A warehouse operator stores goods on standing racks and wants them brought to its packing stations. It needs a low-profile mobile robot that drives under a rack, lifts it and carries it away. The robot must also turn between the rack's legs while the rack keeps its heading, because the aisles are too narrow to swing a rack.

The site is indoors and dusty, and people walk there. The robot finds its way by labels on the floor and under the middle of each rack, and it must read both from its own middle. The customer needs 500 robots a year.

The maker builds warehouse machinery. Its tooling budget allows one moving side action per tool at most, and it has no labour for trimming visible parts by hand.

| Item | Target or limit |
|---|---|
| Payload | 600 kg, centred, its centre of mass up to 0.7 m above the floor |
| Speed | 2 m/s empty, 1 m/s loaded |
| Rack | underside 330 mm above the floor; legs 1,100 mm apart inside, both ways |
| Carried rack | feet at least 20 mm off the floor |
| Support under rack | at least 800 x 500 mm overall |
| Full lift, loaded | within 4 s |
| Quarter turn of a loaded 1.2 m square rack, at the packing station | within 3 s |
| Floor | 5% ramps, 10 mm sills |
| Running time | 7.5 h |
| Recharge | within 2 h at the site's dock: 48 V, 30 A, contacts centred 129 mm above the floor |
| Battery change | one person, one hand tool, 2 minutes |
| Own mass | 200 kg at most, for the workshop hoist |
| Safety | ISO 3691-4, including a person lying on the floor |
| Works cost | 13,000 euros |

The designer's answer:

**What the rack and the floor ask**

The rack's underside leaves 330 mm. I take 310 mm lowered and a 60 mm stroke, so there is 20 mm of air on the way in and the rack's feet rise 40 mm. At 300 mm they would rise 30, of which a 1.2 m rack keeps only about 13 where a 5% ramp begins. The mat gives the 10 mm more: it is 13 mm thick, and the window, the disc round it and the marker lie 10 mm below its top. A die would hollow the mat's edges at that thickness, so a water jet cuts it.

The robot must turn between legs 1,100 mm apart. A plain 950 x 650 mm rectangle has a diagonal of 1,151 mm and fails. With bowed ends and R150 corners the same length and width turn in 999 mm, contact bars included.

With the robot at 177 kg, the loaded mass is 777 kg. The cases that size things are:

- 5% ramp with 2% rolling resistance: 777 × 9.81 × 0.07 × 0.1 m / 2 = 27 Nm per wheel.
- Speeding up at 1 m/s²: 777 × 0.1 / 2 = 39 Nm per wheel, for a short time.
- Lifting 600 kg and about 45 kg of moving parts: 6.3 kN.

**Keeping the tyres loaded**

Two driven wheels in the middle let the robot turn on the spot, and four castors carry the rest. Six rigid wheels would leave a tyre hanging on an uneven floor.

Springs alone on the drive wheels also fail. Speeding up on a ramp takes 777 × (1 + 0.49) = 1,160 N of grip, or 2,300 N on the tyres at a friction of 0.5. The empty robot weighs only 1,740 N, so such springs would lift it off its castors.

So a steel rocker on each side joins a drive wheel to a front castor, and grip grows with the load. The pivot is 140 mm ahead of the wheel and 215 mm behind the castor. The tyres then take 215/495 = 43% of the payload, and each pair of castors 28%. The springs and the weight of the drives bring the tyres' share to about half. A swing of 2.8° each way gives 10 mm at the castor; a buffer and a ring inside the spring end it.

Each wheel has a 900 W servo motor and a 22.5:1 planetary gearbox: 36 Nm rated, 119 Nm peak. The wheel sits on the gearbox's own bearings. At 191 rpm a 200 mm wheel runs at 2 m/s.

**Raising 600 kg around two cameras**

| Choice | Taken | Rejected | Why it loses |
|---|---|---|---|
| Drive tyres | rocker with castor | springs alone | lifts the empty robot |
| Lift | four cranks, one motor | four screws | four screws, nuts and a synchronising drive cost more |
| Lift | four cranks, one motor | central column | stands where both label cameras look |
| Top plate | aluminium | steel | 28 kg more at the same 12 mm, which ends 5 kg past the mass limit |
| Covers | injection-moulded | formed sheet | windows and arches need trimming |

Two crankshafts, 220 mm apart and coupled by rods, carry four cranks of 32 mm throw. They turn 139° and push the lift frame up through four links. Four 20 mm guide rods keep it level.

The torque peaks at mid-stroke: 6.3 kN × 32 mm = 201 Nm. Through the 50:18 gear pair that is 72 Nm at the gearbox, which is rated for 110. The motor gives 1.27 Nm and needs 201 / 278 / 0.8 = 0.9 Nm. With the plate up, the cranks stand 70° from level and the torque falls below a third, which spares the brake. A pin in the gear meets the ends of a slot just outside the stroke, so the cranks never reach dead centre.

The wheel motors point inward and fill the middle, so the lift's cheeks arch over them. The arch is 157 mm above the floor; a motor's top reaches 148 at full swing.

**Turning the rack with an open middle**

A slewing ring with a 256 mm bore carries the plate and leaves the upward camera its view. A 1.2 m square rack has 600 × 1.44 / 6 = 144 kg m². A quarter turn in 3 s needs about 100 Nm; the drive gives 150. Motor and gearbox ride on the lift frame, nothing electrical turns, and no slip ring is needed.

**Flat plate where the load runs**

At 500 a year, laser-cut plate needs no tooling, which serves the cost aim. The base is 8 mm S355 with ribs. Welding pulls it out of flat, so the lift's five seats are milled afterwards in one set-up.

| Pieces | Material | Process |
|---|---|---|
| Base plate, ribs, pivot lugs | S355 | laser-cut, welded |
| Skirts, castor guards, battery tray | S235 | laser-cut, rolled or bent, welded |
| Rockers | S355 | laser-cut, welded to turned hubs, bored |
| Cranks, links, coupling rods, lugs | S355 | laser-cut, eyes reamed |
| Lift frame, motor plate | S235 | laser-cut, machined |
| Crankshafts, guide rods, gears | 42CrMo4 | turned or hobbed, ground |
| Crank pins | 16MnCr5 | turned, hardened, ground |
| Cheeks, bridge, decks, top plate | 6061-T6 | laser-cut, machined |
| Wheel hubs and tyres | 6061-T6, TPU | turned; tyre moulded on |
| Covers, doors, fascias, arches, shroud | ABS | injection-moulded |
| Light diffusers | PC | injection-moulded |
| Mat | NBR | water-jet cut |
| Circuit boards | FR4 | etched, populated |

**Covers that leave the tool finished**

The large covers' walls are 3 mm, mostly with 2° of draft. The front cover's windows and arch edges are open below, so its core forms them without a slide. Only the rear cover's closed window needs one. The price is a visible seam: the tool shuts at 3°, so the gap between front cover and wheel arch widens to about 3 mm at the foot.

**Power, stopping and leads**

A 48 V, 30 Ah lithium iron phosphate pack feeds four servo drives through a 125 A fuse and a contactor. Scanners, contact bars, stop buttons and depth cameras go in two channels to a bought safety controller. Without power the spring brakes bite with 2 × 56 Nm: 1,125 N / 777 kg = 1.45 m/s².

The contact bars stand 15 mm proud of the covers at the ends, 10 mm or more round the corners, and give 12 mm. They are a last resort at a 0.1 m/s creep; at speed, the scanners' fields protect people who are standing.

Leads that flex bend to no less than five diameters and are clipped. The turn motor's lead hangs in a loop that takes up the stroke. Leads between the decks lie in two ducts.

**Building and servicing**

The chassis is welded, machined and painted. Rockers and lift module are built on the bench and dropped in, followed by the two equipped decks, the covers, the battery and the plate. The mat has holes over the plate's twelve screws, so the plate comes off with its mat on. The covers come off under the raised plate. For hoisting, four M8 eyes go into the plate under the centre disc.

**Verdicts**

| Target | Verdict |
|---|---|
| 600 kg | lift force met: 8.8 kN rated against 6.3; chassis stress, estimated at 125 MPa in the ribs' dip, to be tested |
| Stability at 0.7 m | met for a centred load: counting the load alone, the tail lifts at 0.14 × 9.81 / 0.62 = 2.2 m/s²; the brakes give 1.45, and an estimated 1.7 at most |
| Speed | met: 2 m/s |
| Under the rack, between its legs | met: 310 mm high, 999 mm circle |
| Feet off the floor | met on a level floor: 40 mm; where a 5% ramp begins, a 1.2 m rack loses about 17 of them and keeps 40 - 17 = 23 mm, to be measured under full load because mat, tyres and plate give |
| Support | met: 898 x 558 mm over the mat against 800 x 500, with rounded corners |
| Lift time | about 2.4 s, to be tested loaded |
| Quarter turn | about 2.5 s without friction, to be tested |
| 5% ramp | met: 27 of 36 Nm |
| 10 mm sills | forwards to be tested: an estimated 88 Nm per wheel and a friction of 0.45; backwards missed on dusty floors, where up to 0.62 is needed |
| Running time | 1,440 Wh / 190 W = 7.6 h, to be tested, but only with a new pack run flat; once it has lost 2% of its capacity it misses 7.5 h, so a larger pack must go in |
| Recharge | 1 h at 30 A plus the taper, to be tested; contact height met: the socket is centred at 129 mm |
| Battery change | two door screws, two thumb screws; to be tested |
| Own mass | met: 177 of 200 kg |
| Labels and dust | both cameras sit on the robot's middle axis, the crank bearings and slewing ring are sealed, and the computer has no fan; reading through a dusty window and dust on the electrics are to be tested |
| ISO 3691-4 | missed for a person lying down: the scanners' windows start at 223 mm, above the 200 mm test body, and the depth cameras that watch below are not safety-rated. Both scanners must sit lower, with their beams well under 200 mm and an open slit before them; its place among the buttons and the charging socket has to be worked out. The rest is to be tested |
| Works cost | not costed; one lift motor, untooled plate and simple moulds serve it, but bought units, made pieces and assembly must be added up against 13,000 euros before release |

Two points stay open in the running gear. Putting the pivots ahead of the middle loads the tyres but makes the robot sensitive to a load that sits forward. With the load 50 mm ahead of the middle, the same sum gives 1.4 m/s², which leaves no margin; the buffers then catch the chassis. Full brake stops with the load so placed must show that rack and goods stay put through that jolt; if they don't, weaker wheel brakes must keep the tail down, with longer scanner fields and a slower creep to match. Moving the pivots forward instead would cost the grip that the sills need. And full sills must be taken forwards. The navigation computer must turn the robot round before each one, a function still to be written; does the buyer have a sill that it would have to cross while backing into a dock? If so, the rear castors need larger wheels.

The lower scanners and the larger pack are still missing from the model that follows. I hold back its release until they are in, the brake stops are passed and the works cost is added up.

design.py (build123d, millimetres) builds the pieces and their assembly, and ends with product, the parts list, where each made piece names the folder of its shop programs. Its other words: bodies: what moves as one, the first standing still; joins: how the copies of a body hold; joints: a tree, each at 0 in the pose drawn; stops: copies that meet at the end of a range; loops: pins that close a linkage; couples: gears, screws, belts and cables; rolls: how it runs on the floor; springs: their two ends; cables: drawn only; order: each copy with the way it comes from, and how far; show: about six seconds of the product at work; along: threaded on before the wire is fixed; carries: the load of its use; yearly: how many are made in a year; spec: the ratings, loads, sizes and flows of such a product; drives: what moves each axis; tools: tool points with their payload. Part 1 of 5:

FILE: design.py
"""Latent lifting warehouse robot, 600 kg. The front points to -x, the left side to -y."""

import math
from functools import cache

from build123d import *


FRONT, REAR, LEFT, RIGHT = -1, 1, -1, 1
ENDS, SIDES = (FRONT, REAR), (LEFT, RIGHT)
HEIGHT, CLEARANCE, STROKE, PAYLOAD = 310, 20, 60, 600

# Plans: half length, half width, radius of the bowed ends, radius of the corners
BODY_PLAN, BAR_PROUD = (475, 325, 800, 150), 15  # over the contact bars, which stand proud at the ends and so touch first
COVER_PLAN = (BODY_PLAN[0] - BAR_PROUD, *BODY_PLAN[1:])
LEDGE_PLAN = (385, 272, 1200, 110)  # opening in the orange covers
SHOULDER_PLAN = (420, 305, 750, 140)
CROWN_PLAN = (375, 293, 3000, 128)
PLATE_PLAN = (450, 280, 560, 130)

# Covers
WALL, DRAFT, SEAM = 3, 2, 0.5
SHUT_OFF = 3  # lean of the edges at which a mould's halves shut on each other
SHUT_OFF_SLOPE = math.tan(math.radians(SHUT_OFF))
COVER_HOLE, COVER_WELL = 5, 11  # for M4: room for a large moulding's shrinkage; a flat floor under the head
BAND_Z0, BAND_Z1, BAND_EDGE = 68, 192, 12
SHOULDER_Z, SHOULDER_EDGE, CROWN_Z, CROWN_EDGE = 222, 8, 268, 24
DOOR_SEAM_X, DOOR_BOSS_Z, DOOR_BOSS = 300, 80, [(3.9, 0), (5, 0), (5.4, 22), (3.5, 22)]  # half section of a boss, from its tip
ARCH_IN, ARCH_OUT, ARCH_DEPTH, ARCH_Z0 = 111, 128, 32, 29
ARCH_WALL, ARCH_SCREW, ARCH_RISE = 2.5, (120, 46), 4  # the inside stands higher, clear of the tyre when its stop is squeezed
PANEL_Y, PANEL_Z, TONGUE_Z, TONGUE_TOP, TONGUE_TIP = 275, 168, 112, 34, 18  # front windows and the tongue between them
REAR_WINDOW = (490, 70, 129)  # width, height, middle
FASCIA_SET, FASCIA_TIP = WALL + 0.3, 0.7  # the fascias lie behind the orange wall
FASCIA_SPAN = {FRONT: (294, BAND_Z0, 178), REAR: (262, 82, 176)}  # half width, bottom, top
LIGHT_X, LIGHT_Y, LIGHT_Z, LIGHT_WALL, LIGHT_FLOOR = -195, 231, 90, 2.5, 32
LIGHT_BLEND = 0.8  # inside a diffuser, between its wall and its floor
LIGHT_BOARD = (6, 30, 5)  # outer and inner edge behind the skin, gap at the ends
LIGHT_SCREW_SET, LIGHT_SCREW_X, LIGHT_SCREW_ANGLES = 24, -208, (85, 42)
LEDGE_SCREWS = {FRONT: [(-262, 284), (-398, 70)], REAR: [(312, 272), (398, 70)]}
CROWN_SCREWS, CROWN_STANDOFF = [(200, 256), (200, -256), (340, 0)], 70
SHROUD_X, SHROUD_Y, SHROUD_CORNER, SHROUD_Z, SHROUD_GAP = (-250, 196), 222, 60, (204, 282), 4
SHROUD_BORE, SHROUD_SCREW = 350, (148, 148)

# Fascia pockets: y, z, width, height, corner radius, distance of the floor from the middle
STOP_POCKET = {FRONT: (-112, 130, 54, 54, 27, 417), REAR: (112, 129, 54, 54, 27, 417)}
START_POCKET = (112, 130, 42, 42, 21, 438)
TOF_POCKET = {FRONT: (0, 90, 80, 28, 6, 451), REAR: (190, 129, 80, 28, 6, 416)}
DISPLAY_POCKET, KEY_POCKET = (-128, 135, 104, 52, 6, 422), (-212, 129, 40, 40, 20, 402)
SOCKET_SIZE, SOCKET_Z = (80, 40), 129
BUTTON_HOLE = 22.3  # IEC 60947-5-1 panel hole
TOF_WINDOW, TOF_PITCH, DISPLAY_WINDOW, DISPLAY_PITCH = (46, 14), 64, (72, 44), 90

# Top plate
MAT_T, PLATE_T, DISC_D, DISC_T, WINDOW_SIZE, WINDOW_LEDGE = 13, 12, 265, 3, (138, 160), 6  # disc, window and marker are as thick as DISC_T and lie below the mat's top
MARKER_X, MARKER_SIZE = -348, (62, 72)
DISC_PCD, MAT_HOLE = 236, 19
EYE_PCD, RING_SEAT = 224, (297, 345)  # threads for lifting eyes, under the disc; the milled seat of the slewing ring
PLATE_Z = HEIGHT - MAT_T - PLATE_T

# Wheels
WHEEL_D, WHEEL_W, WHEEL_Y = 200, 48, 262  # WHEEL_Y is the inner face
TREAD = 7  # as thick as the polyurethane moulds
AXLE_Z = WHEEL_D / 2
HUB_D = WHEEL_D - 2 * TREAD
HUB_BORE, HUB_WEB, HUB_PILOT, HUB_PCD, HUB_BOLTS = 170, (26, 36), 40, 63, 8
HUB_HOLE, HUB_HOLE_PCD, CAP_PCD = 25, 120, 128
CAP_D, CAP_RISE = 182, 5

# Chassis
BASE_T, BASE_SET, SKIRT_T, SKIRT_SET, SKIRT_X, SKIRT_Z = 8, 10, 4, 14, 112, 62
BASE_Z = CLEARANCE + BASE_T
BAR_DEPTH, BAR_TRIP, BAR_TRAVEL = 22, 2, 12  # a contact bar switches when pressed in so far, and gives so far in all
CHASSIS_PLAN = (BODY_PLAN[0] - BAR_DEPTH + SKIRT_SET, *BODY_PLAN[1:])
FACING, FOOT_MARGIN, FOOT_CORNER = 1, 3, 7  # what is milled off rolled plate under each seat of the lift; the seats round its feet
FOOT_Z = BASE_Z - FACING
WHEEL_NOTCH, ROCKER_NOTCH, CAMERA_HOLE, CASTOR_HOLE = (-90, 90, 255), (-90, 60, 221), 100, 140  # from, to, inner edge
GUARD_R, GUARD_T, GUARD_TURN = 72, 3, 12  # the guards are turned clear of the skirt
HOOD_H, HOOD_THROAT, HOOD_WALL, HOOD_PITCH, HOOD_EAR, HOOD_LEAD = 114, 48, 2.5, 122, 16, 1
RIB_T, RIB_Y, RIB_X, RIB_Z, RIB_DIP_Z, RIB_DIP_X = 8, 208, (-273, 284), 63, 43, 52
CROSS_RIB_X, RIB_NOTCH_Y, RIB_NOTCH = (-273, 272), 60, (48, 21)
CASTOR_AT, CASTOR_D, CASTOR_W, CASTOR_TRAIL, CASTOR_H = (355, 180), 75, 36, 25, 96
CASTOR_PLATE, CASTOR_PITCH, CASTOR_RACE = (82, 6), 64, 60
SEAT_D, SEAT_WALL, SEAT_T = 140, 3, 8
POST, POST_CROSS_Z, DECK_T, DECK_SET = 12, (104, 152), 6, 23
DECK_Z = BAND_Z1 - WALL
UNDER_DECK = DECK_Z - DECK_T
POST_H = UNDER_DECK - BASE_Z
END_POST, FRONT_POST, DOOR_POST_X, DOOR_POST_Y = (432, 58), (-254, 262), (141, 291), 294
BAR_END_ANGLE, BAR_Z, BAR_SCREW_ANGLE, BAR_NUT, BAR_LEAD_Y, BAR_LEAD_HOLE = 71, (30, 62), 66, 5, 24, 9  # the bars run round the corners almost to the body's full width
BATTERY_X, BATTERY_Y, BATTERY_H, BATTERY_EAR = (153, 279), (-303, 250), 112, (8, 3, 24)  # the ears: past their holes, thickness, height
TRAY_T, TRAY_Y, TRAY_LIP, TRAY_END_H, TRAY_TAB = 3, (-258, 297), 22, 64, 84
TRAY_RAMP, TRAY_FLARE, TRAY_FLARE_H = (26, 20, 14), (4, 15, 20), 12  # lead-ins at the tray's mouth: straight, angle, leg
PLUG_Z, PLUG_NOSE, PLUG_PIN, PLUG_MOUNT, PLUG_MOUNT_AT = 104, (50, 15, 20), (8, 26, 64), (15, 15), (28, 11)  # guide pins: diameter, length, pitch
BATTERY_PAD, BATTERY_PAD_Y, RECEPTACLE_D = (24, 14, 6), 230, 7
SOCKET_X, SOCKET_PITCH, SOCKET_WINDOW, SOCKET_FOOT = 408, 64, (46, 24), (96, 34, 387)  # width, length, screws
BRACKET_T, STOP_BRACKET_T = 4, 5
STOP_BRACKET, STOP_FORK, STOP_BRACKET_SCREW = (60, 32, 74), (33, 42), (23, 36)  # width, foot, leg; width and depth of the fork; from the heel, pitch
BATTERY_MID, BATTERY_Z = sum(BATTERY_X) / 2, RIB_Z + TRAY_T

# The pivots put half of the loaded robot's weight on the tyres, which then push the castors up a 10 mm sill at a friction of 0.45.
# With 600 kg 0.7 m above the floor the tail stays down to 2.5 m/s2 of braking, and the brakes give 1.7 at most. Beyond that the buffers catch the chassis.
# Rockers
PIVOT, PIVOT_D, PIVOT_BUSH, ROCKER_SWING = (-140, 80), 20, (20, 23, 21.5, 30, 1.5), 2.8
ROCKER_Y, ROCKER_T, ROCKER_R, ROCKER_BOSS = 226, 15, 72, 30
ROCKER_HUB_D, ROCKER_HUB_Y, PIVOT_LUG_Y, PIVOT_LUG_R = 40, (218, 274), 276, 22
PAD_SIZE, PAD_T, ARM_Z, NECK_RUN, NECK_R = (86, 112), 12, 150, 26, 60  # the neck is 15 x 42, and runs on past the pad's weld before it curves down
BUFFER_X, BUFFER_D, BUFFER_H = 80, 25, 20
SPRING_X, SPRING_Z, SPRING_D, SPRING_WIRE, SPRING_COILS, SPRING_FITTED, SPRING_FREE = 118, 92, 30, 3.5, 8, 70, 92
CUP_D, CUP_FLOOR, CUP_H, CUP_BORE, STOP_RING, SLEEVE = 38, 8, 12, 14, (22, 4), (20, 53)  # the seat's sleeve meets the ring at the top of the swing
CUP_FLAT, CUP_SHANK_W, CUP_RELIEF, CUP_WELD = 13, 30, 16, 5  # the cup's shank: from its axis to the rocker's tail; width, clear of the long rib; bore, clear of the rod; leg of the weld
SPRING_SEAT_D, SPRING_SEAT_T, SPRING_SEAT_BORE, SPRING_SPIGOT, PIVOT_HEAD = 34, 4, 10.5, (22, 6), (26, 4)
ROCKER_MID = ROCKER_Y + ROCKER_T / 2

# Gearmotors and their servo frames (side, length, spigot, bolt circle, shaft, shaft length)
SERVO_80, SERVO_60 = (80, 146, 70, 90, 19, 35), (60, 119, 50, 70, 14, 30)
WHEEL_RATIO, WHEEL_GEARBOX_D, WHEEL_FLANGE, WHEEL_FLANGE_PCD, WHEEL_GEARBOX_Y = 22.5, 106, (138, 8), 122, 224
LIFT_RATIO, LIFT_GEARBOX, LIFT_SPIGOT, LIFT_PCD, LIFT_SHAFT = 100, (90, 94), 60, 80, 20
TURN_RATIO, TURN_GEARBOX, TURN_DROP, TURN_REACH, TURN_SPIGOT, TURN_PCD, TURN_SHAFT = 30, 64, 73, 32, 40, 56, 16

# Lift
SHAFT_X, SHAFT_Z, THROW, LEVER, LINK_OFFSET = (-130, 90), 150, 32, 45, 20
SHAFT_D, JOURNAL_D, SHAFT_END_D, BEARING = 30, 25.01, 24.5, (25, 52, 15)  # k5 journals; sealed 6205
SQUARE, SQUARE_PILOT, SQUARE_PLAY = 19, 19.5, 0.03  # the cranks sit on ground squares: 52 MPa on the flanks at the rated load
WAVE_WASHER = (51.6, 43.5, 0.6, 2.4)  # outside, inside, sheet, working height; behind the left bearings, which float
CHEEK_Y, CHEEK_T, CHEEK_END, CHEEK_Z, CHEEK_ARCH = 128, 20, 36, 186, (136, 157)
CHEEK_TAPS, DOWEL_DEPTH, MOTOR_PLATE_TAP, LUG_TAP, GUIDE_TAP, POST_TAP, SHAFT_WAY = (24, 16), 15, 17, 19, 16, 16, 50  # depths of blind holes; the way through the motor plate
CHEEK_SCREWS, CHEEK_DOWEL, BRIDGE_SCREWS = (84, 134), 109, (40, 137)  # from the cheek's middle
DOWEL_MOUTH, ACCESS_HOLE = 9.5, 12  # lead-in of the dowel holes; holes in the lift frame over the left bridge screws
CRANK_Y, CRANK_T, CRANK_BOSS, CRANK_EYE, LINK_T, LINK_EYE = 169, 25, 24, 15, 12, 15
PIN_D, PIN_COLLAR, PIN_BUSH, PIN_SEAT, PIN_REACH, LINK_SET = 16, (21, 2), (16, 18, 12, 24, 1), 24, 18.5, 3.1
ROD_RISE, ROD_H, SWITCH_GAP = 12, 18, 1.5
MODULE, GEAR_TEETH, LIFT_PINION_TEETH, RING_TEETH, TURN_PINION_TEETH, BACKLASH = 2.5, 50, 18, 144, 20, 0.1
GEAR_Y, GEAR_W, GEAR_HUB_D, GEAR_L, LIFT_PINION_AT = 100, 24, 46, 60, (-181, 82)
LIFT_PINION, TURN_PINION = (34, 8, 34), (32, 9, 28)  # hub's diameter and length, whole length; the hubs reach into their plates, for longer keys
KEYS = {16: (5, 5, 25, 3), 20: (6, 6, 32, 3.5), 30: (8, 7, 56, 4)}  # DIN 6885 by shaft: width, height, length, depth in the shaft; 65, 115 and 94 MPa at the rated loads
STOP_PIN, STOP_PIN_R, STOP_PIN_ANGLE, STOP_SLOT, STOP_SLOT_PAST = (12, 35), 40, 240, 14, 2.5  # a pin in the gear ends the cranks' turn in a slot of the motor plate
CIRCLIPS = {16: (15.2, 1, 2.2, 3.7), 20: (19, 1.2, 2.6, 4), 30: (28.6, 1.5, 3.5, 5)}  # DIN 471 by shaft: groove, thickness, width, lug
END_PLAY = 0.6  # behind a circlip, over rolled plate or a welded span
PRESS, PLAY, DOWEL, CENTRE_HOLE = 0.03, 0.04, (8, 20), 5
MOTOR_PLATE_Y, MOTOR_PLATE_T, MOTOR_PLATE_X, MOTOR_PLATE_CORNER = 87, 12, (-232, -82), 42
MOTOR_PLATE_FEET, MOTOR_PLATE_HEADS = (-218, -110), (-158, -104)
BRIDGE_T, GUIDE_AT, GUIDE_D, GUIDE_BUSH = 10, (55, 66), 20, (32, 45, 42, 8, 43)  # body, length, flange, its height, bolt circle
GUIDE_SHOULDER, GUIDE_SPIGOT, GUIDE_SPARE, END_WASHER = 28, 14, 3, (26, 6)
FRAME_Z, FRAME_T, FRAME_SIZE, FRAME_BORE, LUG_DROP, LUG_W, LUG_PITCH = 244, 13, (324, 396), 96, 18, 50, 32
RING_IN, RING_RACE, RING_TOP_D, RING_H, RING_STEP, RING_TEETH_H = 256, 299, 344, 24, 5, 15
RING_PCD, RING_BOLTS = (275, 322), 12
HOME_SWITCH, SWITCH_L, SWITCH_NUT_T = (-172, 112), 45, 4
HOME_GAP, TARGET_PROUD = 2, 1  # the aluminium plate stays at twice the distance from which the switch would see it
CAMERA, CAMERA_H, CAMERA_EAR = 44, 46, 26
FILTER_THREAD, POLARISER = (42, 0.75, 5), (46, 2)  # M42 x 0.75 on the cameras' noses, and its length; the cap's diameter and face
BRIDGE_Z = CHEEK_Z + BRIDGE_T
FRAME_TOP = FRAME_Z + FRAME_T
LIFT_MID, SHAFT_SPAN = sum(SHAFT_X) / 2, SHAFT_X[1] - SHAFT_X[0]
CHEEK_L, CHEEK_H = SHAFT_SPAN + 2 * CHEEK_END, CHEEK_Z - FOOT_Z
CRANK_LOW = -math.degrees(math.asin(STROKE / 2 / THROW))  # the crank's angle with the plate down
CRANK_PIN = (THROW * math.cos(math.radians(CRANK_LOW)), -STROKE / 2)
LEVER_PIN = (LEVER * math.cos(math.radians(CRANK_LOW + 90)), LEVER * math.sin(math.radians(CRANK_LOW + 90)))
LUG_X, LUG_Z = SHAFT_X[1] + LINK_OFFSET, FRAME_Z - LUG_DROP
LINK_L = math.hypot(LINK_OFFSET - CRANK_PIN[0], LUG_Z - SHAFT_Z - CRANK_PIN[1])
OVERRUN = STOP_SLOT_PAST + math.degrees((STOP_SLOT - STOP_PIN[0]) / 2 / STOP_PIN_R)  # of the cranks, from each end of the stroke to its stop
TURN_PINION_X = -MODULE * (RING_TEETH + TURN_PINION_TEETH) / 2

# Electrics
LASER_X, LASER, LASER_H, LASER_PITCH, LASER_BAY = 408, 80, 86, 56, (92, 6)
DRIVE_X, DRIVE_Y, DRIVE_SIZE, DRIVE_PITCH, DECK_SLOT_X = -291, (-168, -60, 60, 168), (68, 84, 34), 94, -356
POWER_BOARD_AT, POWER_BOARD, CONTROL_BOARD_AT, CONTROL_BOARD = (-350, 0), (130, 150), (262, -6), (110, 110)
BOARD_T, BOARD_HOLE_SET, BOARD_STANDOFF = 1.6, 5, 10
COMPUTER_AT, COMPUTER_SIZE, RADIO_AT, RADIO_SIZE = (262, -150), (110, 130, 46), (262, 184), (84, 70, 28)
SAFETY_AT, SAFETY_SIZE, SAFETY_PITCH = (262, 100), (90, 76, 26), 102
CHOPPER_AT, CHOPPER_SIZE, CHOPPER_PITCH = (-216, 140), (64, 60, 24), 76
CHARGE_RELAY_AT, CHARGE_RELAY_SIZE, CHARGE_RELAY_PITCH = (322, 0), (44, 56, 62), 68
CONTACTOR_AT, FUSE_AT, CONVERTER_AT, SPEAKER_AT = (362, -76), (362, 72), (328, 0), (100, 178)
CONTACTOR_PITCH, FUSE_PITCH, CONVERTER_PITCH, SPEAKER_PITCH, COMPUTER_PITCH, RADIO_PITCH, EAR_T = 58, 84, 76, 60, 142, 96, 4
DUCT_X, DUCT_Y, DUCT_SIZE, DUCT_WALL, DUCT_SLOT, DUCT_SCREW_X = (-200, 180), 238, (25, 30), 1.5, 9, {FRONT: -193, REAR: 172}
DECK_EDGE, DECK_ARM, DECK_SLOT, REAR_SLOT = {FRONT: 254, REAR: 156}, {FRONT: (186, 230), REAR: (133, 270)}, (32, 76, 12), (352, 72)

# Cable clips (where the cable lies, and the direction of the screw from there)
CLIP_W, CLIP_T, CLIP_TAB, BUSH_WALL = 12, 1, 5, 1.2
MOTOR_LEAD_D, CORE_D, CORE_PITCH, SENSOR_LEAD_D, POWER_LEAD_D = 9, 9, 12, 4, 10
WHEEL_CLIPS, CORE_CLIPS = [((-200, side * 184), side * 90) for side in SIDES], [((x, -78), -90) for x in (-110, 120)]
TURN_CLIP, SENSOR_CLIP = ((-280, 0), 180), ((-216, 240), 180)
FRAME_CLIP = ((-160, 44), 90)  # under the lift frame: keeps the home switch's lead out of the lift gear
FIXED_BEND, FLEXING_BEND = 3.2, 5  # least radius of a lead, in diameters

EDGE_BREAK = 0.4  # taken off the cut edges of the base plate and the top plate

# Holes for metric screws: clearance; countersunk head; cap head; button head and its height; pitch
CLEAR = {3: 3.4, 4: 4.5, 5: 5.5, 6: 6.6, 8: 9}
SUNK = {3: 6.72, 4: 8.96, 5: 11.2, 6: 13.44, 8: 17.92}
CAP_HEAD = {3: 5.5, 4: 7, 5: 8.5, 6: 10, 8: 13}
BUTTON_HEAD = {3: (5.7, 1.65), 4: (7.6, 2.2), 5: (9.5, 2.75)}
PITCH = {3: 0.5, 4: 0.7, 5: 0.8, 6: 1, 8: 1.25, 10: 1.5, 12: 1.75}
UP = (Align.CENTER, Align.CENTER, Align.MIN)
DOWN = (Align.CENTER, Align.CENTER, Align.MAX)


# ---------------------------------------------------------------- shapes that several pieces share

def polar(r, degrees):
    return r * math.cos(math.radians(degrees)), r * math.sin(math.radians(degrees))


def circle_of(d, count, start=0):
    return [polar(d / 2, start + k * 360 / count) for k in range(count)]


def both(points):
    """The points and their mirror images on the other side."""
    return [(x, side * y) for x, y in points for side in SIDES]


def four(x, y):
    return both([(-x, y), (x, y)])


def corner_centre(sizes):
    length, width, bow, corner = sizes
    return length - bow + math.sqrt((bow - corner) ** 2 - (width - corner) ** 2), width - corner


def on_corner(inset, degrees, end=REAR, side=RIGHT):
    """A point on the covers' corner, so far behind the skin; 90 degrees is the side."""
    (x, y), (u, v) = corner_centre(COVER_PLAN), polar(COVER_PLAN[3] - inset, degrees)
    return end * (x + u), side * (y + v)


@cache
def plan(sizes, inset=0):
    """Straight sides, bowed ends and round corners."""
    length, width, bow, corner = sizes
    (x, y), r = corner_centre(sizes), corner - inset
    u, v = polar(r, math.degrees(math.asin(y / (bow - corner))))
    with BuildSketch(mode=Mode.PRIVATE) as sketch:
        with BuildLine():
            for s in ENDS:
                Line((-s * x, -s * (y + r)), (s * x, -s * (y + r)))
                RadiusArc((s * x, -s * (y + r)), (s * (x + u), -s * (y + v)), -r)
                ThreePointArc((s * (x + u), -s * (y + v)), (s * (length - inset), 0), (s * (x + u), s * (y + v)))
                RadiusArc((s * (x + u), s * (y + v)), (s * x, s * (y + r)), -r)
        make_face()
    return sketch.sketch.face()


@cache
def hull(sizes, z0, z1, edge, depth, draft=DRAFT):
    """A drafted body on a plan with a round top edge, taken so deep under its skin."""
    with BuildPart(mode=Mode.PRIVATE) as body:
        extrude(Pos(0, 0, z0) * plan(sizes, depth), amount=z1 - z0 - depth, taper=draft)
        if edge > depth:
            fillet(body.edges().group_by(Axis.Z)[-1], edge - depth)
    return body.part


def band(depth):
    return hull(COVER_PLAN, BAND_Z0, BAND_Z1, BAND_EDGE, depth)


def box(xs, ys, zs):
    """A block between two values of each axis."""
    return Solid.make_box(*(abs(b - a) for a, b in (xs, ys, zs)), Plane((min(xs), min(ys), min(zs))))


def blends(depth, wall=WALL):
    """Radii of a moulding's hollows and rims, taken so deep under its skin: half the wall inside each corner, a whole wall outside."""
    return (wall + depth) / 2, wall - depth / 2


def dished(pocket, radius):
    """The pocket with the edge of its floor rounded."""
    with BuildPart(mode=Mode.PRIVATE) as room:
        add(pocket)
        fillet(room.edges().group_by(Axis.Z)[0], radius)
    return room.part


def well(at, z, d, depth, top):
    """A drafted pocket for a screw's head, taken so deep under its skin."""
    r = d / 2 + depth
    return Solid.make_cone(r, r + (top - z + depth) * math.tan(math.radians(DRAFT)), top - z + depth, Plane((*at, z - depth)))


def funnel(mouth, height, draft):
    """A drafted pocket from z = 0 up to its mouth."""
    return extrude(mouth, amount=height, taper=draft, mode=Mode.PRIVATE).mirror(Plane.XY.offset(height / 2))


def pins(points, d, z0, z1):
    return [Solid.make_cylinder(d / 2, z1 - z0, Plane((x, y, z0))) for x, y in points]


def outline(points):
    """A polygon whose corners (x, y, radius) are rounded."""
    with BuildSketch(mode=Mode.PRIVATE) as sketch:
        Polygon(*[p[:2] for p in points], align=None)
        for x, y, r in points:
            if r:
                fillet(sketch.vertices().sort_by_distance((x, y, 0))[0], r)
    face = sketch.sketch.face()
    return face if face.normal_at().Z > 0 else -face


def belt(circles):
    """The outline of a belt round circles (x, y, radius), taken anticlockwise."""
    runs = []
    for (x, y, r), (u, v, s) in zip(circles, circles[1:] + circles[:1]):
        a = math.degrees(math.atan2(v - y, u - x) - math.acos((r - s) / math.hypot(u - x, v - y)))
        runs.append((Vector(x, y) + Vector(polar(r, a)), Vector(u, v) + Vector(polar(s, a))))
    with BuildSketch(mode=Mode.PRIVATE) as sketch:
        with BuildLine():
            for (start, end), (following, _) in zip(runs, runs[1:] + runs[:1]):
                Line(start, end)
                TangentArc(end, following, tangent=end - start)
        make_face()
    return sketch.sketch.face()


def turned(points):
    """A solid of revolution about z, from its half section (radius, z)."""
    with BuildPart(mode=Mode.PRIVATE) as body:
        with BuildSketch(Plane.XZ):
            Polygon(*points, align=None)
        revolve(axis=Axis.Z)
    return body.part


def bore(point, axis, d, depth):
    """A drilled hole from a point into the work: full diameter to its depth, then the drill's point."""
    tip = d / 2 * math.tan(math.radians(20))
    return Plane(point, z_dir=axis) * turned([(0, 0), (d / 2, 0), (d / 2, depth), (0, depth + tip)])


def arch_profile(r, z0):
    with BuildSketch(mode=Mode.PRIVATE) as sketch:
        with Locations((0, AXLE_Z)):
            Circle(r, mode=Mode.ADD)
        Polygon((-r, AXLE_Z), (-r, -r), (r, -r), (r, AXLE_Z), align=None)
        with Locations((0, z0)):
            Rectangle(3 * r, 3 * r, align=(Align.CENTER, Align.MAX), mode=Mode.SUBTRACT)
    return sketch.sketch.face()


@cache
def arch_room():
    """What the wheel arches take out of the covers."""
    return Solid.extrude(Plane.XZ.offset(-400) * arch_profile(ARCH_OUT + SEAM, 0), (0, -800, 0))


def arch_seats():
    """The same, but only as deep as the arches: what stays behind them backs their tops."""
    y = BODY_PLAN[1] - ARCH_DEPTH - SEAM
    return [arch_room() & box((-200, 200), (side * y, side * 400), (0, SHOULDER_Z + SEAM)) for side in SIDES]


# ---------------------------------------------------------------- covers

@cache
def front_openings():
    """Two windows either side of a tongue, the rebate for the lights and the cut at the wheel arches; all widen downward and are open below."""
    x, z = around((0, AXLE_Z), [polar(ARCH_OUT + SEAM, SHUT_OFF)])[0]
    with BuildPart(mode=Mode.PRIVATE) as room:
        with BuildSketch(Plane.YZ.offset(-520)) as windows:
            half = [(TONGUE_TIP, TONGUE_Z), (TONGUE_TOP, PANEL_Z), (PANEL_Y, PANEL_Z), (PANEL_Y + PANEL_Z * SHUT_OFF_SLOPE, 0)]
            Polygon(*[(-y, z) for y, z in reversed(half)], *half, align=None)
            fillet(windows.vertices().filter_by(lambda v: v.Y > 0), 12)
        extrude(amount=150)
        with BuildSketch(Plane.XZ):
            Polygon((-520, 0), (LIGHT_X + LIGHT_Z * SHUT_OFF_SLOPE, 0), (LIGHT_X, LIGHT_Z), (-520, LIGHT_Z), align=None)
        extrude(amount=400, both=True)
        with BuildSketch(Plane.XZ):
            with BuildLine():
                ThreePointArc((x, z), (0, AXLE_Z + ARCH_OUT + SEAM), (-x, z))
                Polyline((-x, z), (-x - z * SHUT_OFF_SLOPE, 0), (x + z * SHUT_OFF_SLOPE, 0), (x, z))
            make_face()
        extrude(amount=400, both=True)
    return room.part


@cache
def rear_window():
    with BuildPart(mode=Mode.PRIVATE) as room:
        with BuildSketch(Plane.YZ.offset(400)):
            with Locations((0, REAR_WINDOW[2])):
                RectangleRounded(*REAR_WINDOW[:2], 14)
        extrude(amount=120)
    return room.part


def laser_bay(end, depth=0):
    """The room round a laser, from under its deck up past the crown, taken so deep under the covers' skin."""
    width, corner = LASER_BAY
    with BuildSketch(mode=Mode.PRIVATE) as mouth:
        RectangleRounded(width + 2 * depth, width + 2 * depth, corner + depth)
    return Pos(end * LASER_X, 0, UNDER_DECK) * funnel(mouth.sketch, CROWN_Z + 1 - UNDER_DECK, SHUT_OFF)


def orange_cover(end, x0):
    with BuildPart(mode=Mode.PRIVATE) as cover:
        add(band(0) - band(WALL))
        add(box((x0, end * 500), (-400, 400), (0, HEIGHT)), mode=Mode.INTERSECT)
        extrude(Pos(0, 0, DECK_Z - 1) * plan(LEDGE_PLAN), amount=WALL + 2, mode=Mode.SUBTRACT)
        add(laser_bay(end), mode=Mode.SUBTRACT)
        add(pins(both(LEDGE_SCREWS[end]), COVER_HOLE, DECK_Z - 1, HEIGHT), mode=Mode.SUBTRACT)
    return cover.part


def make_front_cover():
    with BuildPart() as cover:
        add(orange_cover(FRONT, 0))
        add(front_openings(), mode=Mode.SUBTRACT)
    return cover.part


def make_rear_cover():
    with BuildPart() as cover:
        add(orange_cover(REAR, DOOR_SEAM_X + SEAM))
        add(rear_window(), mode=Mode.SUBTRACT)
    return cover.part


def door_form(side, depth, rise=1):
    """The solid behind a side door's skin; the ledge and the screw wells are drafted across the robot."""
    lean, y = math.tan(math.radians(DRAFT)), BODY_PLAN[1] - depth
    top, inner = BAND_Z1 - depth, SHOULDER_PLAN[1] - 40
    with BuildPart(mode=Mode.PRIVATE) as form:
        with BuildSketch(Plane.YZ.offset(40)) as section:
            Polygon((inner, 0), (y + lean * BAND_Z0, 0), (y - lean * (top - BAND_Z0), top), (inner, top + rise), align=None)
            fillet(section.vertices().group_by(Axis.Y)[-2], BAND_EDGE - depth)
        extrude(amount=DOOR_SEAM_X)
        for x in DOOR_POST_X:
            add(Rot(-90, 0, 0) * well((x, -POST_CROSS_Z[1]), DOOR_POST_Y + POST / 2 + WALL, 9, depth, y + 5), mode=Mode.SUBTRACT)
    return form.part if side == RIGHT else form.part.mirror(Plane.XZ)


def side_door(side):
    with BuildPart(mode=Mode.PRIVATE) as door:
        add(door_form(side, 0) - door_form(side, WALL))
        add(box((0, DOOR_SEAM_X - SEAM), (side * (DOOR_POST_Y + POST / 2), side * 400), (BAND_Z0, HEIGHT)), mode=Mode.INTERSECT)
        add(arch_room(), mode=Mode.SUBTRACT)
        with Locations(*[Plane((x, side * (DOOR_POST_Y + POST / 2 + SEAM), DOOR_BOSS_Z), z_dir=(0, side, 0)) for x in DOOR_POST_X]):
            add(turned(DOOR_BOSS))  # a push on the lower edge goes into the posts
        with BuildSketch(Plane.XZ):
            with Locations(*[(x, POST_CROSS_Z[1]) for x in DOOR_POST_X]):
                Circle(CLEAR[4] / 2)
        extrude(amount=400, both=True, mode=Mode.SUBTRACT)
    return door.part


def make_left_door():
    return side_door(LEFT)  # the battery comes out here


def make_right_door():
    return side_door(RIGHT)  # mirror of the left door


def shroud_plan(inset):
    with BuildSketch(mode=Mode.PRIVATE) as sketch:
        with Locations((sum(SHROUD_X) / 2, 0)):
            RectangleRounded(SHROUD_X[1] - SHROUD_X[0] - 2 * inset, 2 * (SHROUD_Y - inset), SHROUD_CORNER - inset)
    return sketch.sketch.face()


def crown_screws(end):
    return [(end * x, y) for x, y in CROWN_SCREWS]


@cache
def upper_form(end, depth, draft=DRAFT):
    """The solid under an upper cover's skin: a shoulder, and a crown with a niche behind the laser."""
    hollow, rim = blends(depth)
    with BuildPart(mode=Mode.PRIVATE) as form:
        add(hull(CROWN_PLAN, BAND_Z1 + SEAM, CROWN_Z, CROWN_EDGE, depth, draft))
        add(laser_bay(REAR, depth), mode=Mode.SUBTRACT)
        fillet(form.edges(Select.NEW).filter_by_position(Axis.Z, BAND_Z1 + WALL, HEIGHT), rim)
        add(hull(SHOULDER_PLAN, BAND_Z1 + SEAM, SHOULDER_Z, SHOULDER_EDGE, depth))
        fillet(form.edges(Select.NEW), hollow)
        add([dished(well(at, DECK_Z + CROWN_STANDOFF + WALL, COVER_WELL, depth, CROWN_Z + 1), hollow) for at in crown_screws(REAR)], mode=Mode.SUBTRACT)
        fillet(form.edges(Select.NEW), rim)
    return form.part if end == REAR else form.part.rotate(Axis.Z, 180)


def upper_cover(end):
    with BuildPart(mode=Mode.PRIVATE) as cover:
        add(upper_form(end, 0) - upper_form(end, WALL))
        add(box((end * SEAM, end * 500), (-400, 400), (0, HEIGHT)), mode=Mode.INTERSECT)
        add([*arch_seats(), laser_bay(end)], mode=Mode.SUBTRACT)
        extrude(Pos(0, 0, SHOULDER_Z) * shroud_plan(-SHROUD_GAP), amount=STROKE, mode=Mode.SUBTRACT)
        add(pins(crown_screws(end), CLEAR[4], SHOULDER_Z, HEIGHT), mode=Mode.SUBTRACT)
    return cover.part


def make_front_upper_cover():
    return upper_cover(FRONT)


def make_rear_upper_cover():
    return upper_cover(REAR)


def end_plane(end, x, y=0, z=0):
    """A plane that faces out of that end, so far from the middle; its own y points up."""
    return Plane((end * x, y, z), x_dir=(0, end, 0), z_dir=(end, 0, 0))


def fascia_screws():
    return [(side * END_POST[1], z) for side in SIDES for z in POST_CROSS_Z]


@cache
def fascia_form(end, depth):
    """The solid behind a fascia's skin, with its pockets and screw wells."""
    inset = FASCIA_SET + depth - BAND_Z0 * math.tan(math.radians(DRAFT))
    pockets = [STOP_POCKET[end], TOF_POCKET[end], *([START_POCKET] if end == FRONT else [DISPLAY_POCKET, KEY_POCKET])]
    pockets += [(y, z, COVER_WELL, COVER_WELL, COVER_WELL / 2, END_POST[0] + POST / 2 + WALL) for y, z in fascia_screws()]
    (hollow, rim), rooms = blends(depth), []
    with BuildPart(mode=Mode.PRIVATE) as form:
        extrude(plan(COVER_PLAN, inset), amount=HEIGHT, taper=DRAFT)
        for y, z, width, height, corner, floor in pockets:
            grow = depth + 50 * math.tan(math.radians(DRAFT))
            with BuildSketch(mode=Mode.PRIVATE) as mouth:
                if width == 2 * corner:
                    Circle(corner + grow)
                else:
                    RectangleRounded(width + 2 * grow, height + 2 * grow, corner + grow)
            rooms.append(end_plane(end, floor - depth, y, z) * dished(funnel(mouth.sketch, 50, DRAFT), hollow))
        add(rooms, mode=Mode.SUBTRACT)
        fillet(form.edges(Select.NEW), rim)
    return form.part


def fascia(end):
    half, z0, z1 = FASCIA_SPAN[end]
    with BuildPart(mode=Mode.PRIVATE) as panel:
        add(fascia_form(end, 0) - fascia_form(end, WALL))
        add(box((end * 340, end * 500), (-half, half), (z0, z1)), mode=Mode.INTERSECT)
        with BuildSketch(end_plane(end, 400)):
            with Locations(*[(end * y, z) for y, z in fascia_screws()]):
                Circle(CLEAR[4] / 2)
            with Locations((end * STOP_POCKET[end][0], STOP_POCKET[end][1])):
                Circle(BUTTON_HOLE / 2)
            with Locations((end * TOF_POCKET[end][0], TOF_POCKET[end][1])):
                RectangleRounded(*TOF_WINDOW, 4)
                with GridLocations(TOF_PITCH, 0, 2, 1):
                    Circle(CLEAR[3] / 2)
        extrude(amount=100, mode=Mode.SUBTRACT)
    return panel.part


def make_front_fascia():
    with BuildPart() as panel:
        add(fascia(FRONT))
        add([box((-500, 0), (side * (LIGHT_Y - SEAM), side * 400), (0, LIGHT_Z)) for side in SIDES], mode=Mode.SUBTRACT)
        with BuildSketch(end_plane(FRONT, 400, *START_POCKET[:2])):
            Circle(BUTTON_HOLE / 2)
        extrude(amount=100, mode=Mode.SUBTRACT)
        ends = panel.faces().filter_by(Plane.XZ).sort_by(Axis.Y)
        fillet([face.edges().sort_by(Axis.X)[-1] for face in (ends[0], ends[-1])], FASCIA_TIP)  # no feather edges behind the cover
    return panel.part


def make_rear_fascia():
    with BuildPart() as panel:
        add(fascia(REAR))
        with BuildSketch(end_plane(REAR, KEY_POCKET[5] - WALL)):
            with Locations((0, SOCKET_Z)):
                RectangleRounded(SOCKET_SIZE[0] + 3, SOCKET_SIZE[1] + 3, 7)
            with Locations(KEY_POCKET[:2]):
                Circle(BUTTON_HOLE / 2)
            with Locations(DISPLAY_POCKET[:2]):
                RectangleRounded(*DISPLAY_WINDOW, 2)
                with GridLocations(DISPLAY_PITCH, 0, 2, 1):
                    Circle(CLEAR[3] / 2)
        extrude(amount=100, mode=Mode.SUBTRACT)
    return panel.part


def arch_form(depth, draft=1):
    """The solid under a wheel arch's skin; its face lies at z = 0 and the floor at y = 0."""
    sink = SKIRT_SET - ARCH_WALL
    with BuildPart(mode=Mode.PRIVATE) as form:
        extrude(Pos(0, 0, -ARCH_DEPTH) * arch_profile(ARCH_OUT - depth, -20), amount=ARCH_DEPTH - depth, taper=draft)
        add(Pos(0, ARCH_RISE, -ARCH_DEPTH) * funnel(arch_profile(ARCH_IN + SEAM + depth, -30), ARCH_DEPTH, draft), mode=Mode.SUBTRACT)
        fillet(form.edges().group_by(Axis.Z)[-1].filter_by(lambda e: e.center().Y > 0), 4 - depth)
        add([well((s * ARCH_SCREW[0], ARCH_SCREW[1]), -sink, 8.2, depth, 1) for s in ENDS], mode=Mode.SUBTRACT)
    return form.part


def skirt_rebate():
    """What is left off behind a wheel arch's legs, which lie on the skirts."""
    top, deep = SKIRT_Z + 1, 2 * ARCH_DEPTH
    with BuildPart(mode=Mode.PRIVATE) as room:
        with BuildSketch(Plane.YZ):
            Polygon((-deep, -SKIRT_SET), (-deep, -SKIRT_SET - deep), (top + deep * SHUT_OFF_SLOPE, -SKIRT_SET - deep), (top, -SKIRT_SET), align=None)
        extrude(amount=2 * ARCH_OUT, both=True)
    return room.part


def make_wheel_arch():
    with BuildPart() as arch:
        add(arch_form(0) - arch_form(ARCH_WALL))
        add(box((-200, 200), (-50, ARCH_Z0), (-50, 10)), mode=Mode.SUBTRACT)
        add(skirt_rebate(), mode=Mode.SUBTRACT)
        add(pins([(s * ARCH_SCREW[0], ARCH_SCREW[1]) for s in ENDS], CLEAR[4], -50, 10), mode=Mode.SUBTRACT)
    return arch.part


def light_screws(side):
    return [(LIGHT_SCREW_X, side * (BODY_PLAN[1] - LIGHT_SCREW_SET))] + [on_corner(LIGHT_SCREW_SET, a, FRONT, side) for a in LIGHT_SCREW_ANGLES]


def diffuser(side):
    with BuildPart(mode=Mode.PRIVATE) as lens:
        extrude(Pos(0, 0, BAND_Z0) * plan(COVER_PLAN), amount=LIGHT_Z - SEAM - BAND_Z0, taper=1)
        add(Pos(0, 0, BAND_Z0 + LIGHT_WALL) * dished(funnel(plan(COVER_PLAN, LIGHT_WALL), LIGHT_Z - BAND_Z0, 1), LIGHT_BLEND), mode=Mode.SUBTRACT)
        extrude(plan(COVER_PLAN, LIGHT_FLOOR), amount=HEIGHT, mode=Mode.SUBTRACT)
        add(box((-500, LIGHT_X - SEAM), (side * LIGHT_Y, side * 400), (0, HEIGHT)), mode=Mode.INTERSECT)
        add(pins(light_screws(side), CLEAR[3], 0, HEIGHT), mode=Mode.SUBTRACT)
    return lens.part


def make_left_diffuser():
    return diffuser(LEFT)


def make_right_diffuser():
    return diffuser(RIGHT)  # mirror of the left one


def shroud_form(depth):
    z0, z1 = SHROUD_Z
    with BuildPart(mode=Mode.PRIVATE) as form:
        extrude(Pos(0, 0, z0) * shroud_plan(depth), amount=z1 - z0 - depth, taper=1)
        fillet(form.edges().group_by(Axis.Z)[-1], 6 - depth)
        add([well(at, FRAME_TOP + WALL, 10, depth, z1 + 1) for at in four(*SHROUD_SCREW)], mode=Mode.SUBTRACT)
    return form.part


def make_shroud():  # rises with the lift frame and keeps fingers from gears and links
    with BuildPart() as shroud:
        add(shroud_form(0) - shroud_form(WALL))
        add(pins([(0, 0)], SHROUD_BORE, FRAME_TOP, HEIGHT) + pins([HOME_SWITCH], 12, FRAME_TOP, HEIGHT), mode=Mode.SUBTRACT)
        add(pins(four(*SHROUD_SCREW), COVER_HOLE, FRAME_Z, HEIGHT) + pins([(TURN_PINION_X, 0)], END_WASHER[0] + 4, FRAME_TOP, HEIGHT), mode=Mode.SUBTRACT)
    return shroud.part


# ---------------------------------------------------------------- top plate

DISC_SCREWS, EYE_THREADS = circle_of(DISC_PCD, 4, 45), circle_of(EYE_PCD, 4)


def plate_bolts():
    return circle_of(RING_PCD[1], RING_BOLTS, 15)


def make_top_plate():
    with BuildPart() as plate:
        extrude(plan(PLATE_PLAN), amount=PLATE_T)
        with BuildSketch():
            RectangleRounded(WINDOW_SIZE[0] - 2 * WINDOW_LEDGE, WINDOW_SIZE[1] - 2 * WINDOW_LEDGE, 8)
        extrude(amount=PLATE_T, mode=Mode.SUBTRACT)
        with BuildSketch():
            Circle(RING_SEAT[1] / 2)
            Circle(RING_SEAT[0] / 2, mode=Mode.SUBTRACT)
        extrude(amount=FACING, mode=Mode.SUBTRACT)
        with Locations((0, 0, PLATE_T)):
            with Locations(*plate_bolts()):
                CounterSinkHole(CLEAR[8] / 2, SUNK[8] / 2, counter_sink_angle=90)
            with Locations(*DISC_SCREWS):
                Hole(1.5)  # M3
            with Locations(*EYE_THREADS):
                Hole(4)  # M8, for DIN 580 lifting eyes, whose 20 mm collars bear on the bare plate
            with Locations(HOME_SWITCH):
                Hole(4)  # M8, for the home switch's steel target
    return plate.part


def make_mat():
    with BuildPart() as mat:
        with BuildSketch():
            add(plan(PLATE_PLAN, 1))
            Circle(DISC_D / 2 + SEAM, mode=Mode.SUBTRACT)
            with Locations(*plate_bolts()):
                Circle(MAT_HOLE / 2, mode=Mode.SUBTRACT)  # the plate comes off with its mat on
            with Locations((MARKER_X, 0)):
                RectangleRounded(MARKER_SIZE[0] + 2 * SEAM, MARKER_SIZE[1] + 2 * SEAM, 5 + SEAM, mode=Mode.SUBTRACT)
        extrude(amount=MAT_T)
    return mat.part


def make_centre_disc():
    with BuildPart() as disc:
        with BuildSketch():
            Circle(DISC_D / 2)
            RectangleRounded(WINDOW_SIZE[0] + SEAM, WINDOW_SIZE[1] + SEAM, 8, mode=Mode.SUBTRACT)
        extrude(amount=DISC_T)
        with Locations(*[(x, y, DISC_T) for x, y in DISC_SCREWS]):
            CounterSinkHole(CLEAR[3] / 2, SUNK[3] / 2, counter_sink_angle=90)
    return disc.part


def make_window():  # black cast acrylic, which passes the upper camera's infrared and keeps its polarisation
    with BuildPart() as window:
        with BuildSketch():
            RectangleRounded(*WINDOW_SIZE, 8)
        extrude(amount=DISC_T)
    return window.part


def make_marker_plate():
    with BuildPart() as marker:
        with BuildSketch():
            RectangleRounded(*MARKER_SIZE, 5)
        extrude(amount=DISC_T)
    return marker.part


# ---------------------------------------------------------------- chassis

def pair(at, pitch, along_y=False):
    return [(at[0], at[1] + s * pitch / 2) if along_y else (at[0] + s * pitch / 2, at[1]) for s in ENDS]


def around(at, points):
    return [(at[0] + x, at[1] + y) for x, y in points]


def board_holes(size):
    return [(end * (size[0] / 2 - BOARD_HOLE_SET), row * (size[1] / 2 - BOARD_HOLE_SET)) for end in ENDS for row in (-1, 0, 1)]


def clip_screw(at, direction, d):
    return around(at, [polar(d / 2 + CLIP_T + CLIP_TAB, direction)])[0]


BASE_CLIP_SCREWS = [clip_screw(*clip, MOTOR_LEAD_D) for clip in WHEEL_CLIPS] + [clip_screw(*clip, CORE_D) for clip in CORE_CLIPS]
DECK_CLIP_SCREWS = [clip_screw(*TURN_CLIP, MOTOR_LEAD_D), clip_screw(*SENSOR_CLIP, SENSOR_LEAD_D)]
FRAME_CLIP_SCREWS = [clip_screw(*FRAME_CLIP, SENSOR_LEAD_D)]
END_POSTS = {end: both([(end * END_POST[0], END_POST[1])]) for end in ENDS}
DOOR_POSTS, LEFT_DOOR_POSTS = both([(x, DOOR_POST_Y) for x in DOOR_POST_X]), [(x, -DOOR_POST_Y) for x in DOOR_POST_X]
POSTS = {FRONT: END_POSTS[FRONT] + both([FRONT_POST]), REAR: END_POSTS[REAR] + DOOR_POSTS}
CHEEK_FEET = both([(LIFT_MID + s * x, CHEEK_Y + CHEEK_T / 2) for s in ENDS for x in CHEEK_SCREWS])
CHEEK_DOWELS = pair((LIFT_MID, CHEEK_Y + CHEEK_T / 2), 2 * CHEEK_DOWEL)  # only the right cheek is dowelled
BRIDGE_BOLTS = both([(LIFT_MID + s * x, CHEEK_Y + CHEEK_T / 2) for s in ENDS for x in BRIDGE_SCREWS]) + [(x, MOTOR_PLATE_Y + MOTOR_PLATE_T / 2) for x in MOTOR_PLATE_HEADS]
MOTOR_FEET = [(x, MOTOR_PLATE_Y + MOTOR_PLATE_T / 2) for x in MOTOR_PLATE_FEET]
LIFT_FEET = [(at, (CHEEK_L - CHEEK_ARCH[0]) / 2, CHEEK_T) for at in both(pair((LIFT_MID, CHEEK_Y + CHEEK_T / 2), (CHEEK_L + CHEEK_ARCH[0]) / 2))]  # middle, length, width
LIFT_FEET += [((sum(MOTOR_PLATE_X) / 2, MOTOR_PLATE_Y + MOTOR_PLATE_T / 2), MOTOR_PLATE_X[1] - MOTOR_PLATE_X[0], MOTOR_PLATE_T)]
FOOT_SEATS = [(at, length + 2 * FOOT_MARGIN, width + 2 * FOOT_MARGIN) for at, length, width in LIFT_FEET]
BUFFERS, SPRINGS = both([(BUFFER_X, ROCKER_MID)]), both([(SPRING_X, ROCKER_MID)])
BASE_UNIT_SCREWS = pair(CONTACTOR_AT, CONTACTOR_PITCH) + pair(FUSE_AT, FUSE_PITCH) + pair(CONVERTER_AT, CONVERTER_PITCH) + pair(SPEAKER_AT, SPEAKER_PITCH) + pair(CHOPPER_AT, CHOPPER_PITCH)
SOCKET_FEET, HOOD_SCREWS = pair((SOCKET_FOOT[2], 0), SOCKET_PITCH, True), pair((0, 0), HOOD_PITCH)
DRIVE_SCREWS = [at for y in DRIVE_Y for at in pair((DRIVE_X, y), DRIVE_PITCH, True)]
REAR_UNIT_SCREWS = pair(COMPUTER_AT, COMPUTER_PITCH, True) + pair(RADIO_AT, RADIO_PITCH) + pair(SAFETY_AT, SAFETY_PITCH)
CHARGE_RELAY_SCREWS, BATTERY_PAD_AT = pair(CHARGE_RELAY_AT, CHARGE_RELAY_PITCH, True), (BATTERY_MID, BATTERY_PAD_Y)
REAR_DECK_THREADS = [*REAR_UNIT_SCREWS, *CHARGE_RELAY_SCREWS, BATTERY_PAD_AT]
DUCT_SCREWS = {end: both([(DUCT_SCREW_X[end], DUCT_Y)]) for end in ENDS}
POWER_BOARD_SCREWS, CONTROL_BOARD_SCREWS = around(POWER_BOARD_AT, board_holes(POWER_BOARD)), around(CONTROL_BOARD_AT, board_holes(CONTROL_BOARD))
BASE_THREADS = ((SPRINGS, 10), (BUFFERS, 6), (SOCKET_FEET, 5), (BASE_UNIT_SCREWS + BASE_CLIP_SCREWS + HOOD_SCREWS, 4), (light_screws(LEFT) + light_screws(RIGHT) + POWER_BOARD_SCREWS, 3))
CASTOR_BOLTS = four(CASTOR_PITCH / 2, CASTOR_PITCH / 2)

def laser_screws(end):
    return around((end * LASER_X, 0), four(LASER_PITCH / 2, LASER_PITCH / 2))


def sunk_holes(points, size, z=0, up=False):
    """Countersunk holes for ISO 10642 screws, from the face at that height."""
    with Locations(*[Location((x, y, z), (0 if up else 180, 0, 0)) for x, y in points]):
        return CounterSinkHole(CLEAR[size] / 2, SUNK[size] / 2, 40, 90, mode=Mode.PRIVATE)


def make_base_plate():
    with BuildPart() as plate:
        with BuildSketch():
            add(plan(CHASSIS_PLAN, BASE_SET))
            (x0, x1, y0), (_, x2, y1) = WHEEL_NOTCH, ROCKER_NOTCH
            for s in SIDES:
                add(outline([(x0, s * 340, 0), (x0, s * y1, 30), (x2, s * y1, 16), (x2, s * y0, 8), (x1, s * y0, 8), (x1, s * 340, 0)]), mode=Mode.SUBTRACT)
            Circle(CAMERA_HOLE / 2, mode=Mode.SUBTRACT)
            with Locations(*both([(-CASTOR_AT[0], CASTOR_AT[1])])):
                Circle(CASTOR_HOLE / 2, mode=Mode.SUBTRACT)
            with Locations(*both([CASTOR_AT])):
                Circle(SEAT_D / 2 - SEAT_WALL, mode=Mode.SUBTRACT)
            with Locations(SPEAKER_AT):
                Circle(17, mode=Mode.SUBTRACT)  # sound outlet
        extrude(amount=BASE_T)
        with BuildSketch(Plane.XY.offset(BASE_T)):  # the lift's five seats, milled to one plane after welding
            for at, length, width in FOOT_SEATS:
                with Locations(at):
                    RectangleRounded(length, width, FOOT_CORNER)
        extrude(amount=-FACING, mode=Mode.SUBTRACT)
        for points, size in ((CHEEK_FEET, 8), (MOTOR_FEET, 6), (POSTS[FRONT] + POSTS[REAR], 5)):
            add(sunk_holes(points, size), mode=Mode.SUBTRACT)
        for points, d in (*BASE_THREADS, (CHEEK_DOWELS, DOWEL[0])):
            add(pins(points, d, 0, BASE_T), mode=Mode.SUBTRACT)
    return plate.part


def make_long_rib():  # dips under the wheel motor and rises to the rocker's pivot
    (x0, x1), (x, z), r = RIB_X, PIVOT, PIVOT_LUG_R
    with BuildPart() as rib:
        with BuildSketch():
            add(outline([(x0, BASE_Z, 0), (x1, BASE_Z, 0), (x1, RIB_Z, 0), (RIB_DIP_X + 30, RIB_Z, 20), (RIB_DIP_X, RIB_DIP_Z, 20), (-RIB_DIP_X, RIB_DIP_Z, 20),
                         (x + r / 2, z + r, 20), (x - r, z + r, 20), (x - 2 * r, RIB_Z, 20), (x0, RIB_Z, 0)]))
            with Locations(PIVOT):
                Circle(PIVOT_D / 2, mode=Mode.SUBTRACT)
        extrude(amount=RIB_T)
    return rib.part


def make_cross_rib():
    with BuildPart() as rib:
        with BuildSketch():
            Rectangle(2 * RIB_Y, RIB_Z - BASE_Z, align=(Align.CENTER, Align.MIN))
            with Locations(*pair((0, 0), 2 * RIB_NOTCH_Y)):
                RectangleRounded(RIB_NOTCH[0], 2 * RIB_NOTCH[1], 10, mode=Mode.SUBTRACT)  # cable ways
        extrude(amount=RIB_T)
    return rib.part


def make_pivot_lug():
    drop, r = PIVOT[1] - BASE_Z, PIVOT_LUG_R
    with BuildPart() as lug:
        with BuildSketch():
            add(outline([(-r - 6, -drop, 0), (r + 6, -drop, 0), (r, r, 18), (-r, r, 18)]))
            Circle(PIVOT_D / 2, mode=Mode.SUBTRACT)
        extrude(amount=RIB_T)
    return lug.part


def make_castor_seat_tube():
    with BuildPart() as tube:
        with BuildSketch():
            Circle(SEAT_D / 2)
            Circle(SEAT_D / 2 - SEAT_WALL, mode=Mode.SUBTRACT)
        extrude(amount=CASTOR_H - BASE_Z)
    return tube.part


def make_castor_seat_plate():
    with BuildPart() as plate:
        with BuildSketch():
            Circle(SEAT_D / 2 - 1)  # open corner for the weld
            with Locations(*CASTOR_BOLTS):
                Circle(4, mode=Mode.SUBTRACT)  # M8
        extrude(amount=SEAT_T)
    return plate.part


def make_castor_guard():  # keeps what a front castor throws up from the electrics and the lift
    with BuildPart() as guard:
        with BuildSketch():
            Circle(GUARD_R + GUARD_T)
            Circle(GUARD_R, mode=Mode.SUBTRACT)
            Rectangle(3 * GUARD_R, 3 * GUARD_R, align=(Align.CENTER, Align.MAX), mode=Mode.SUBTRACT)
        extrude(amount=CASTOR_H - BASE_Z)
    return guard.part


def hood_bore():
    """The room inside the camera hood, up to its throat."""
    return Solid.make_cone(CAMERA_HOLE / 2, HOOD_THROAT / 2, HOOD_H - HOOD_LEAD)


def make_camera_hood():  # shuts the gear bay off from the floor; open below, so that no pane mirrors the ring light and the camera is wiped through it
    r = HOOD_THROAT / 2
    with BuildPart() as hood:
        Cone(CAMERA_HOLE / 2 + HOOD_WALL, r + HOOD_WALL, HOOD_H, align=UP)
        with BuildSketch():
            SlotCenterToCenter(HOOD_PITCH, HOOD_EAR)
            with Locations(*HOOD_SCREWS):
                Circle(CLEAR[4] / 2, mode=Mode.SUBTRACT)
        extrude(amount=HOOD_WALL)
        add(hood_bore(), mode=Mode.SUBTRACT)
        with Locations((0, 0, HOOD_H)):
            Cone(r, r + HOOD_LEAD, HOOD_LEAD, align=DOWN, mode=Mode.SUBTRACT)  # lead-in for the camera
    return hood.part


BAR_MID, BAR_BACK = sum(BAR_Z) / 2, BODY_PLAN[0] - BAR_DEPTH
BAR_CORNER = Vector(corner_centre(CHASSIS_PLAN)) + Vector(polar(CHASSIS_PLAN[3] - SKIRT_SET, BAR_SCREW_ANGLE))
BAR_SCREWS = [((BAR_BACK, 0), (1, 0, 0))] + [((BAR_CORNER.X, s * BAR_CORNER.Y), (*polar(1, s * BAR_SCREW_ANGLE), 0)) for s in SIDES]  # on the skirt, and the way out
BAR_SCREW_SEAT = SKIRT_T + 0.05  # the heads bear with their rims on the skirt's curve
SKIRT_THREADS = [((ARCH_SCREW[0], s * (BODY_PLAN[1] - SKIRT_SET), ARCH_SCREW[1]), (0, s, 0)) for s in SIDES]


def make_skirt():
    with BuildPart() as skirt:
        with BuildSketch(Plane.XY.offset(BASE_Z)):
            add(plan(CHASSIS_PLAN, SKIRT_SET))
            add(plan(CHASSIS_PLAN, SKIRT_SET + SKIRT_T), mode=Mode.SUBTRACT)
            with Locations((SKIRT_X, 0)):
                Rectangle(800, 800, align=(Align.MAX, Align.CENTER), mode=Mode.SUBTRACT)
        extrude(amount=SKIRT_Z - BASE_Z)
        add([bore(Vector(at) + Vector(out), -Vector(out), 4, 8) for at, out in SKIRT_THREADS], mode=Mode.SUBTRACT)  # M4
        add([bore(Vector(*at, BAR_MID) + Vector(out), -Vector(out), CLEAR[4], 8) for at, out in BAR_SCREWS], mode=Mode.SUBTRACT)
        add(bore((BAR_BACK, BAR_LEAD_Y, BAR_MID), (-1, 0, 0), BAR_LEAD_HOLE, 8), mode=Mode.SUBTRACT)  # the contact bar's lead
    return skirt.part


def angle_section(foot, leg, t):
    """A bent angle: heel at the origin, the foot toward -x, the leg up; inside radius t."""
    return outline([(0, 0, 2 * t), (0, leg, 0), (-t, leg, 0), (-t, t, t), (-foot, t, 0), (-foot, 0, 0)])


def lead_in_section(straight, angle, leg, t):
    """A strip between y = 0 and t that runs along x, then bends toward -y; inside radius t."""
    knee = t * math.tan(math.radians(angle) / 2)
    inner = around((straight + knee, 0), [polar(knee + leg, -angle)])[0]
    outer = around(inner, [polar(t, 90 - angle)])[0]
    return outline([(0, 0, 0), (straight + knee, 0, t), (*inner, 0), (*outer, 0), (straight + 2 * knee, t, 2 * t), (0, t, 0)])


TRAY_W, PLUG_MOUNTS = BATTERY_X[1] - BATTERY_X[0] + 2 + 2 * TRAY_T, four(*PLUG_MOUNT_AT)


def make_battery_tray():
    t, half, (y0, y1) = TRAY_T, TRAY_W / 2, TRAY_Y
    with BuildPart() as tray:
        with BuildSketch(Plane.XZ.offset(-y0)):
            add(outline([(-half, 0, 2 * t), (half, 0, 2 * t), (half, TRAY_LIP, 0), (half - t, TRAY_LIP, 0), (half - t, t, t), (t - half, t, t), (t - half, TRAY_LIP, 0), (-half, TRAY_LIP, 0)]))
        extrude(amount=y0 - BATTERY_Y[1])
        with BuildSketch(Plane((0, y0, 0), x_dir=(0, -1, 0), z_dir=(-1, 0, 0))):
            add(lead_in_section(*TRAY_RAMP, t))
        extrude(amount=half - 2 * t, both=True)
        with BuildSketch(*[Plane((s * half, y0, TRAY_LIP - TRAY_FLARE_H / 2), x_dir=(0, -1, 0), z_dir=(0, 0, -s)) for s in ENDS]):
            add(lead_in_section(*TRAY_FLARE, t))
        extrude(amount=TRAY_FLARE_H / 2, both=True)
        with BuildSketch(Plane.YZ):
            with Locations((y1, 0)):
                add(angle_section(y1 - BATTERY_Y[1], TRAY_END_H, t))  # carries the plug
        extrude(amount=TRAY_TAB / 2, both=True)
        add([bore((x, y1, PLUG_Z - RIB_Z + z), (0, -1, 0), CLEAR[4], t) for x, z in PLUG_MOUNTS], mode=Mode.SUBTRACT)
    return tray.part


def make_socket_bracket():
    width, foot, _ = SOCKET_FOOT
    with BuildPart() as bracket:
        with BuildSketch(Plane.XZ):
            add(angle_section(foot, SOCKET_Z + SOCKET_SIZE[1] / 2 - BASE_Z, BRACKET_T))
        extrude(amount=width / 2, both=True)
        with BuildSketch(Plane.YZ):
            with Locations((0, SOCKET_Z - BASE_Z)):
                RectangleRounded(*SOCKET_WINDOW, 4)
                with GridLocations(SOCKET_PITCH, 0, 2, 1):
                    Circle(CLEAR[4] / 2)
        extrude(amount=-BRACKET_T, mode=Mode.SUBTRACT)
        add(pins(around((-SOCKET_X, 0), SOCKET_FEET), CLEAR[5], 0, BRACKET_T), mode=Mode.SUBTRACT)
    return bracket.part


STOP_BRACKET_HOLES = pair((-STOP_BRACKET_SCREW[0], 0), STOP_BRACKET_SCREW[1], True)
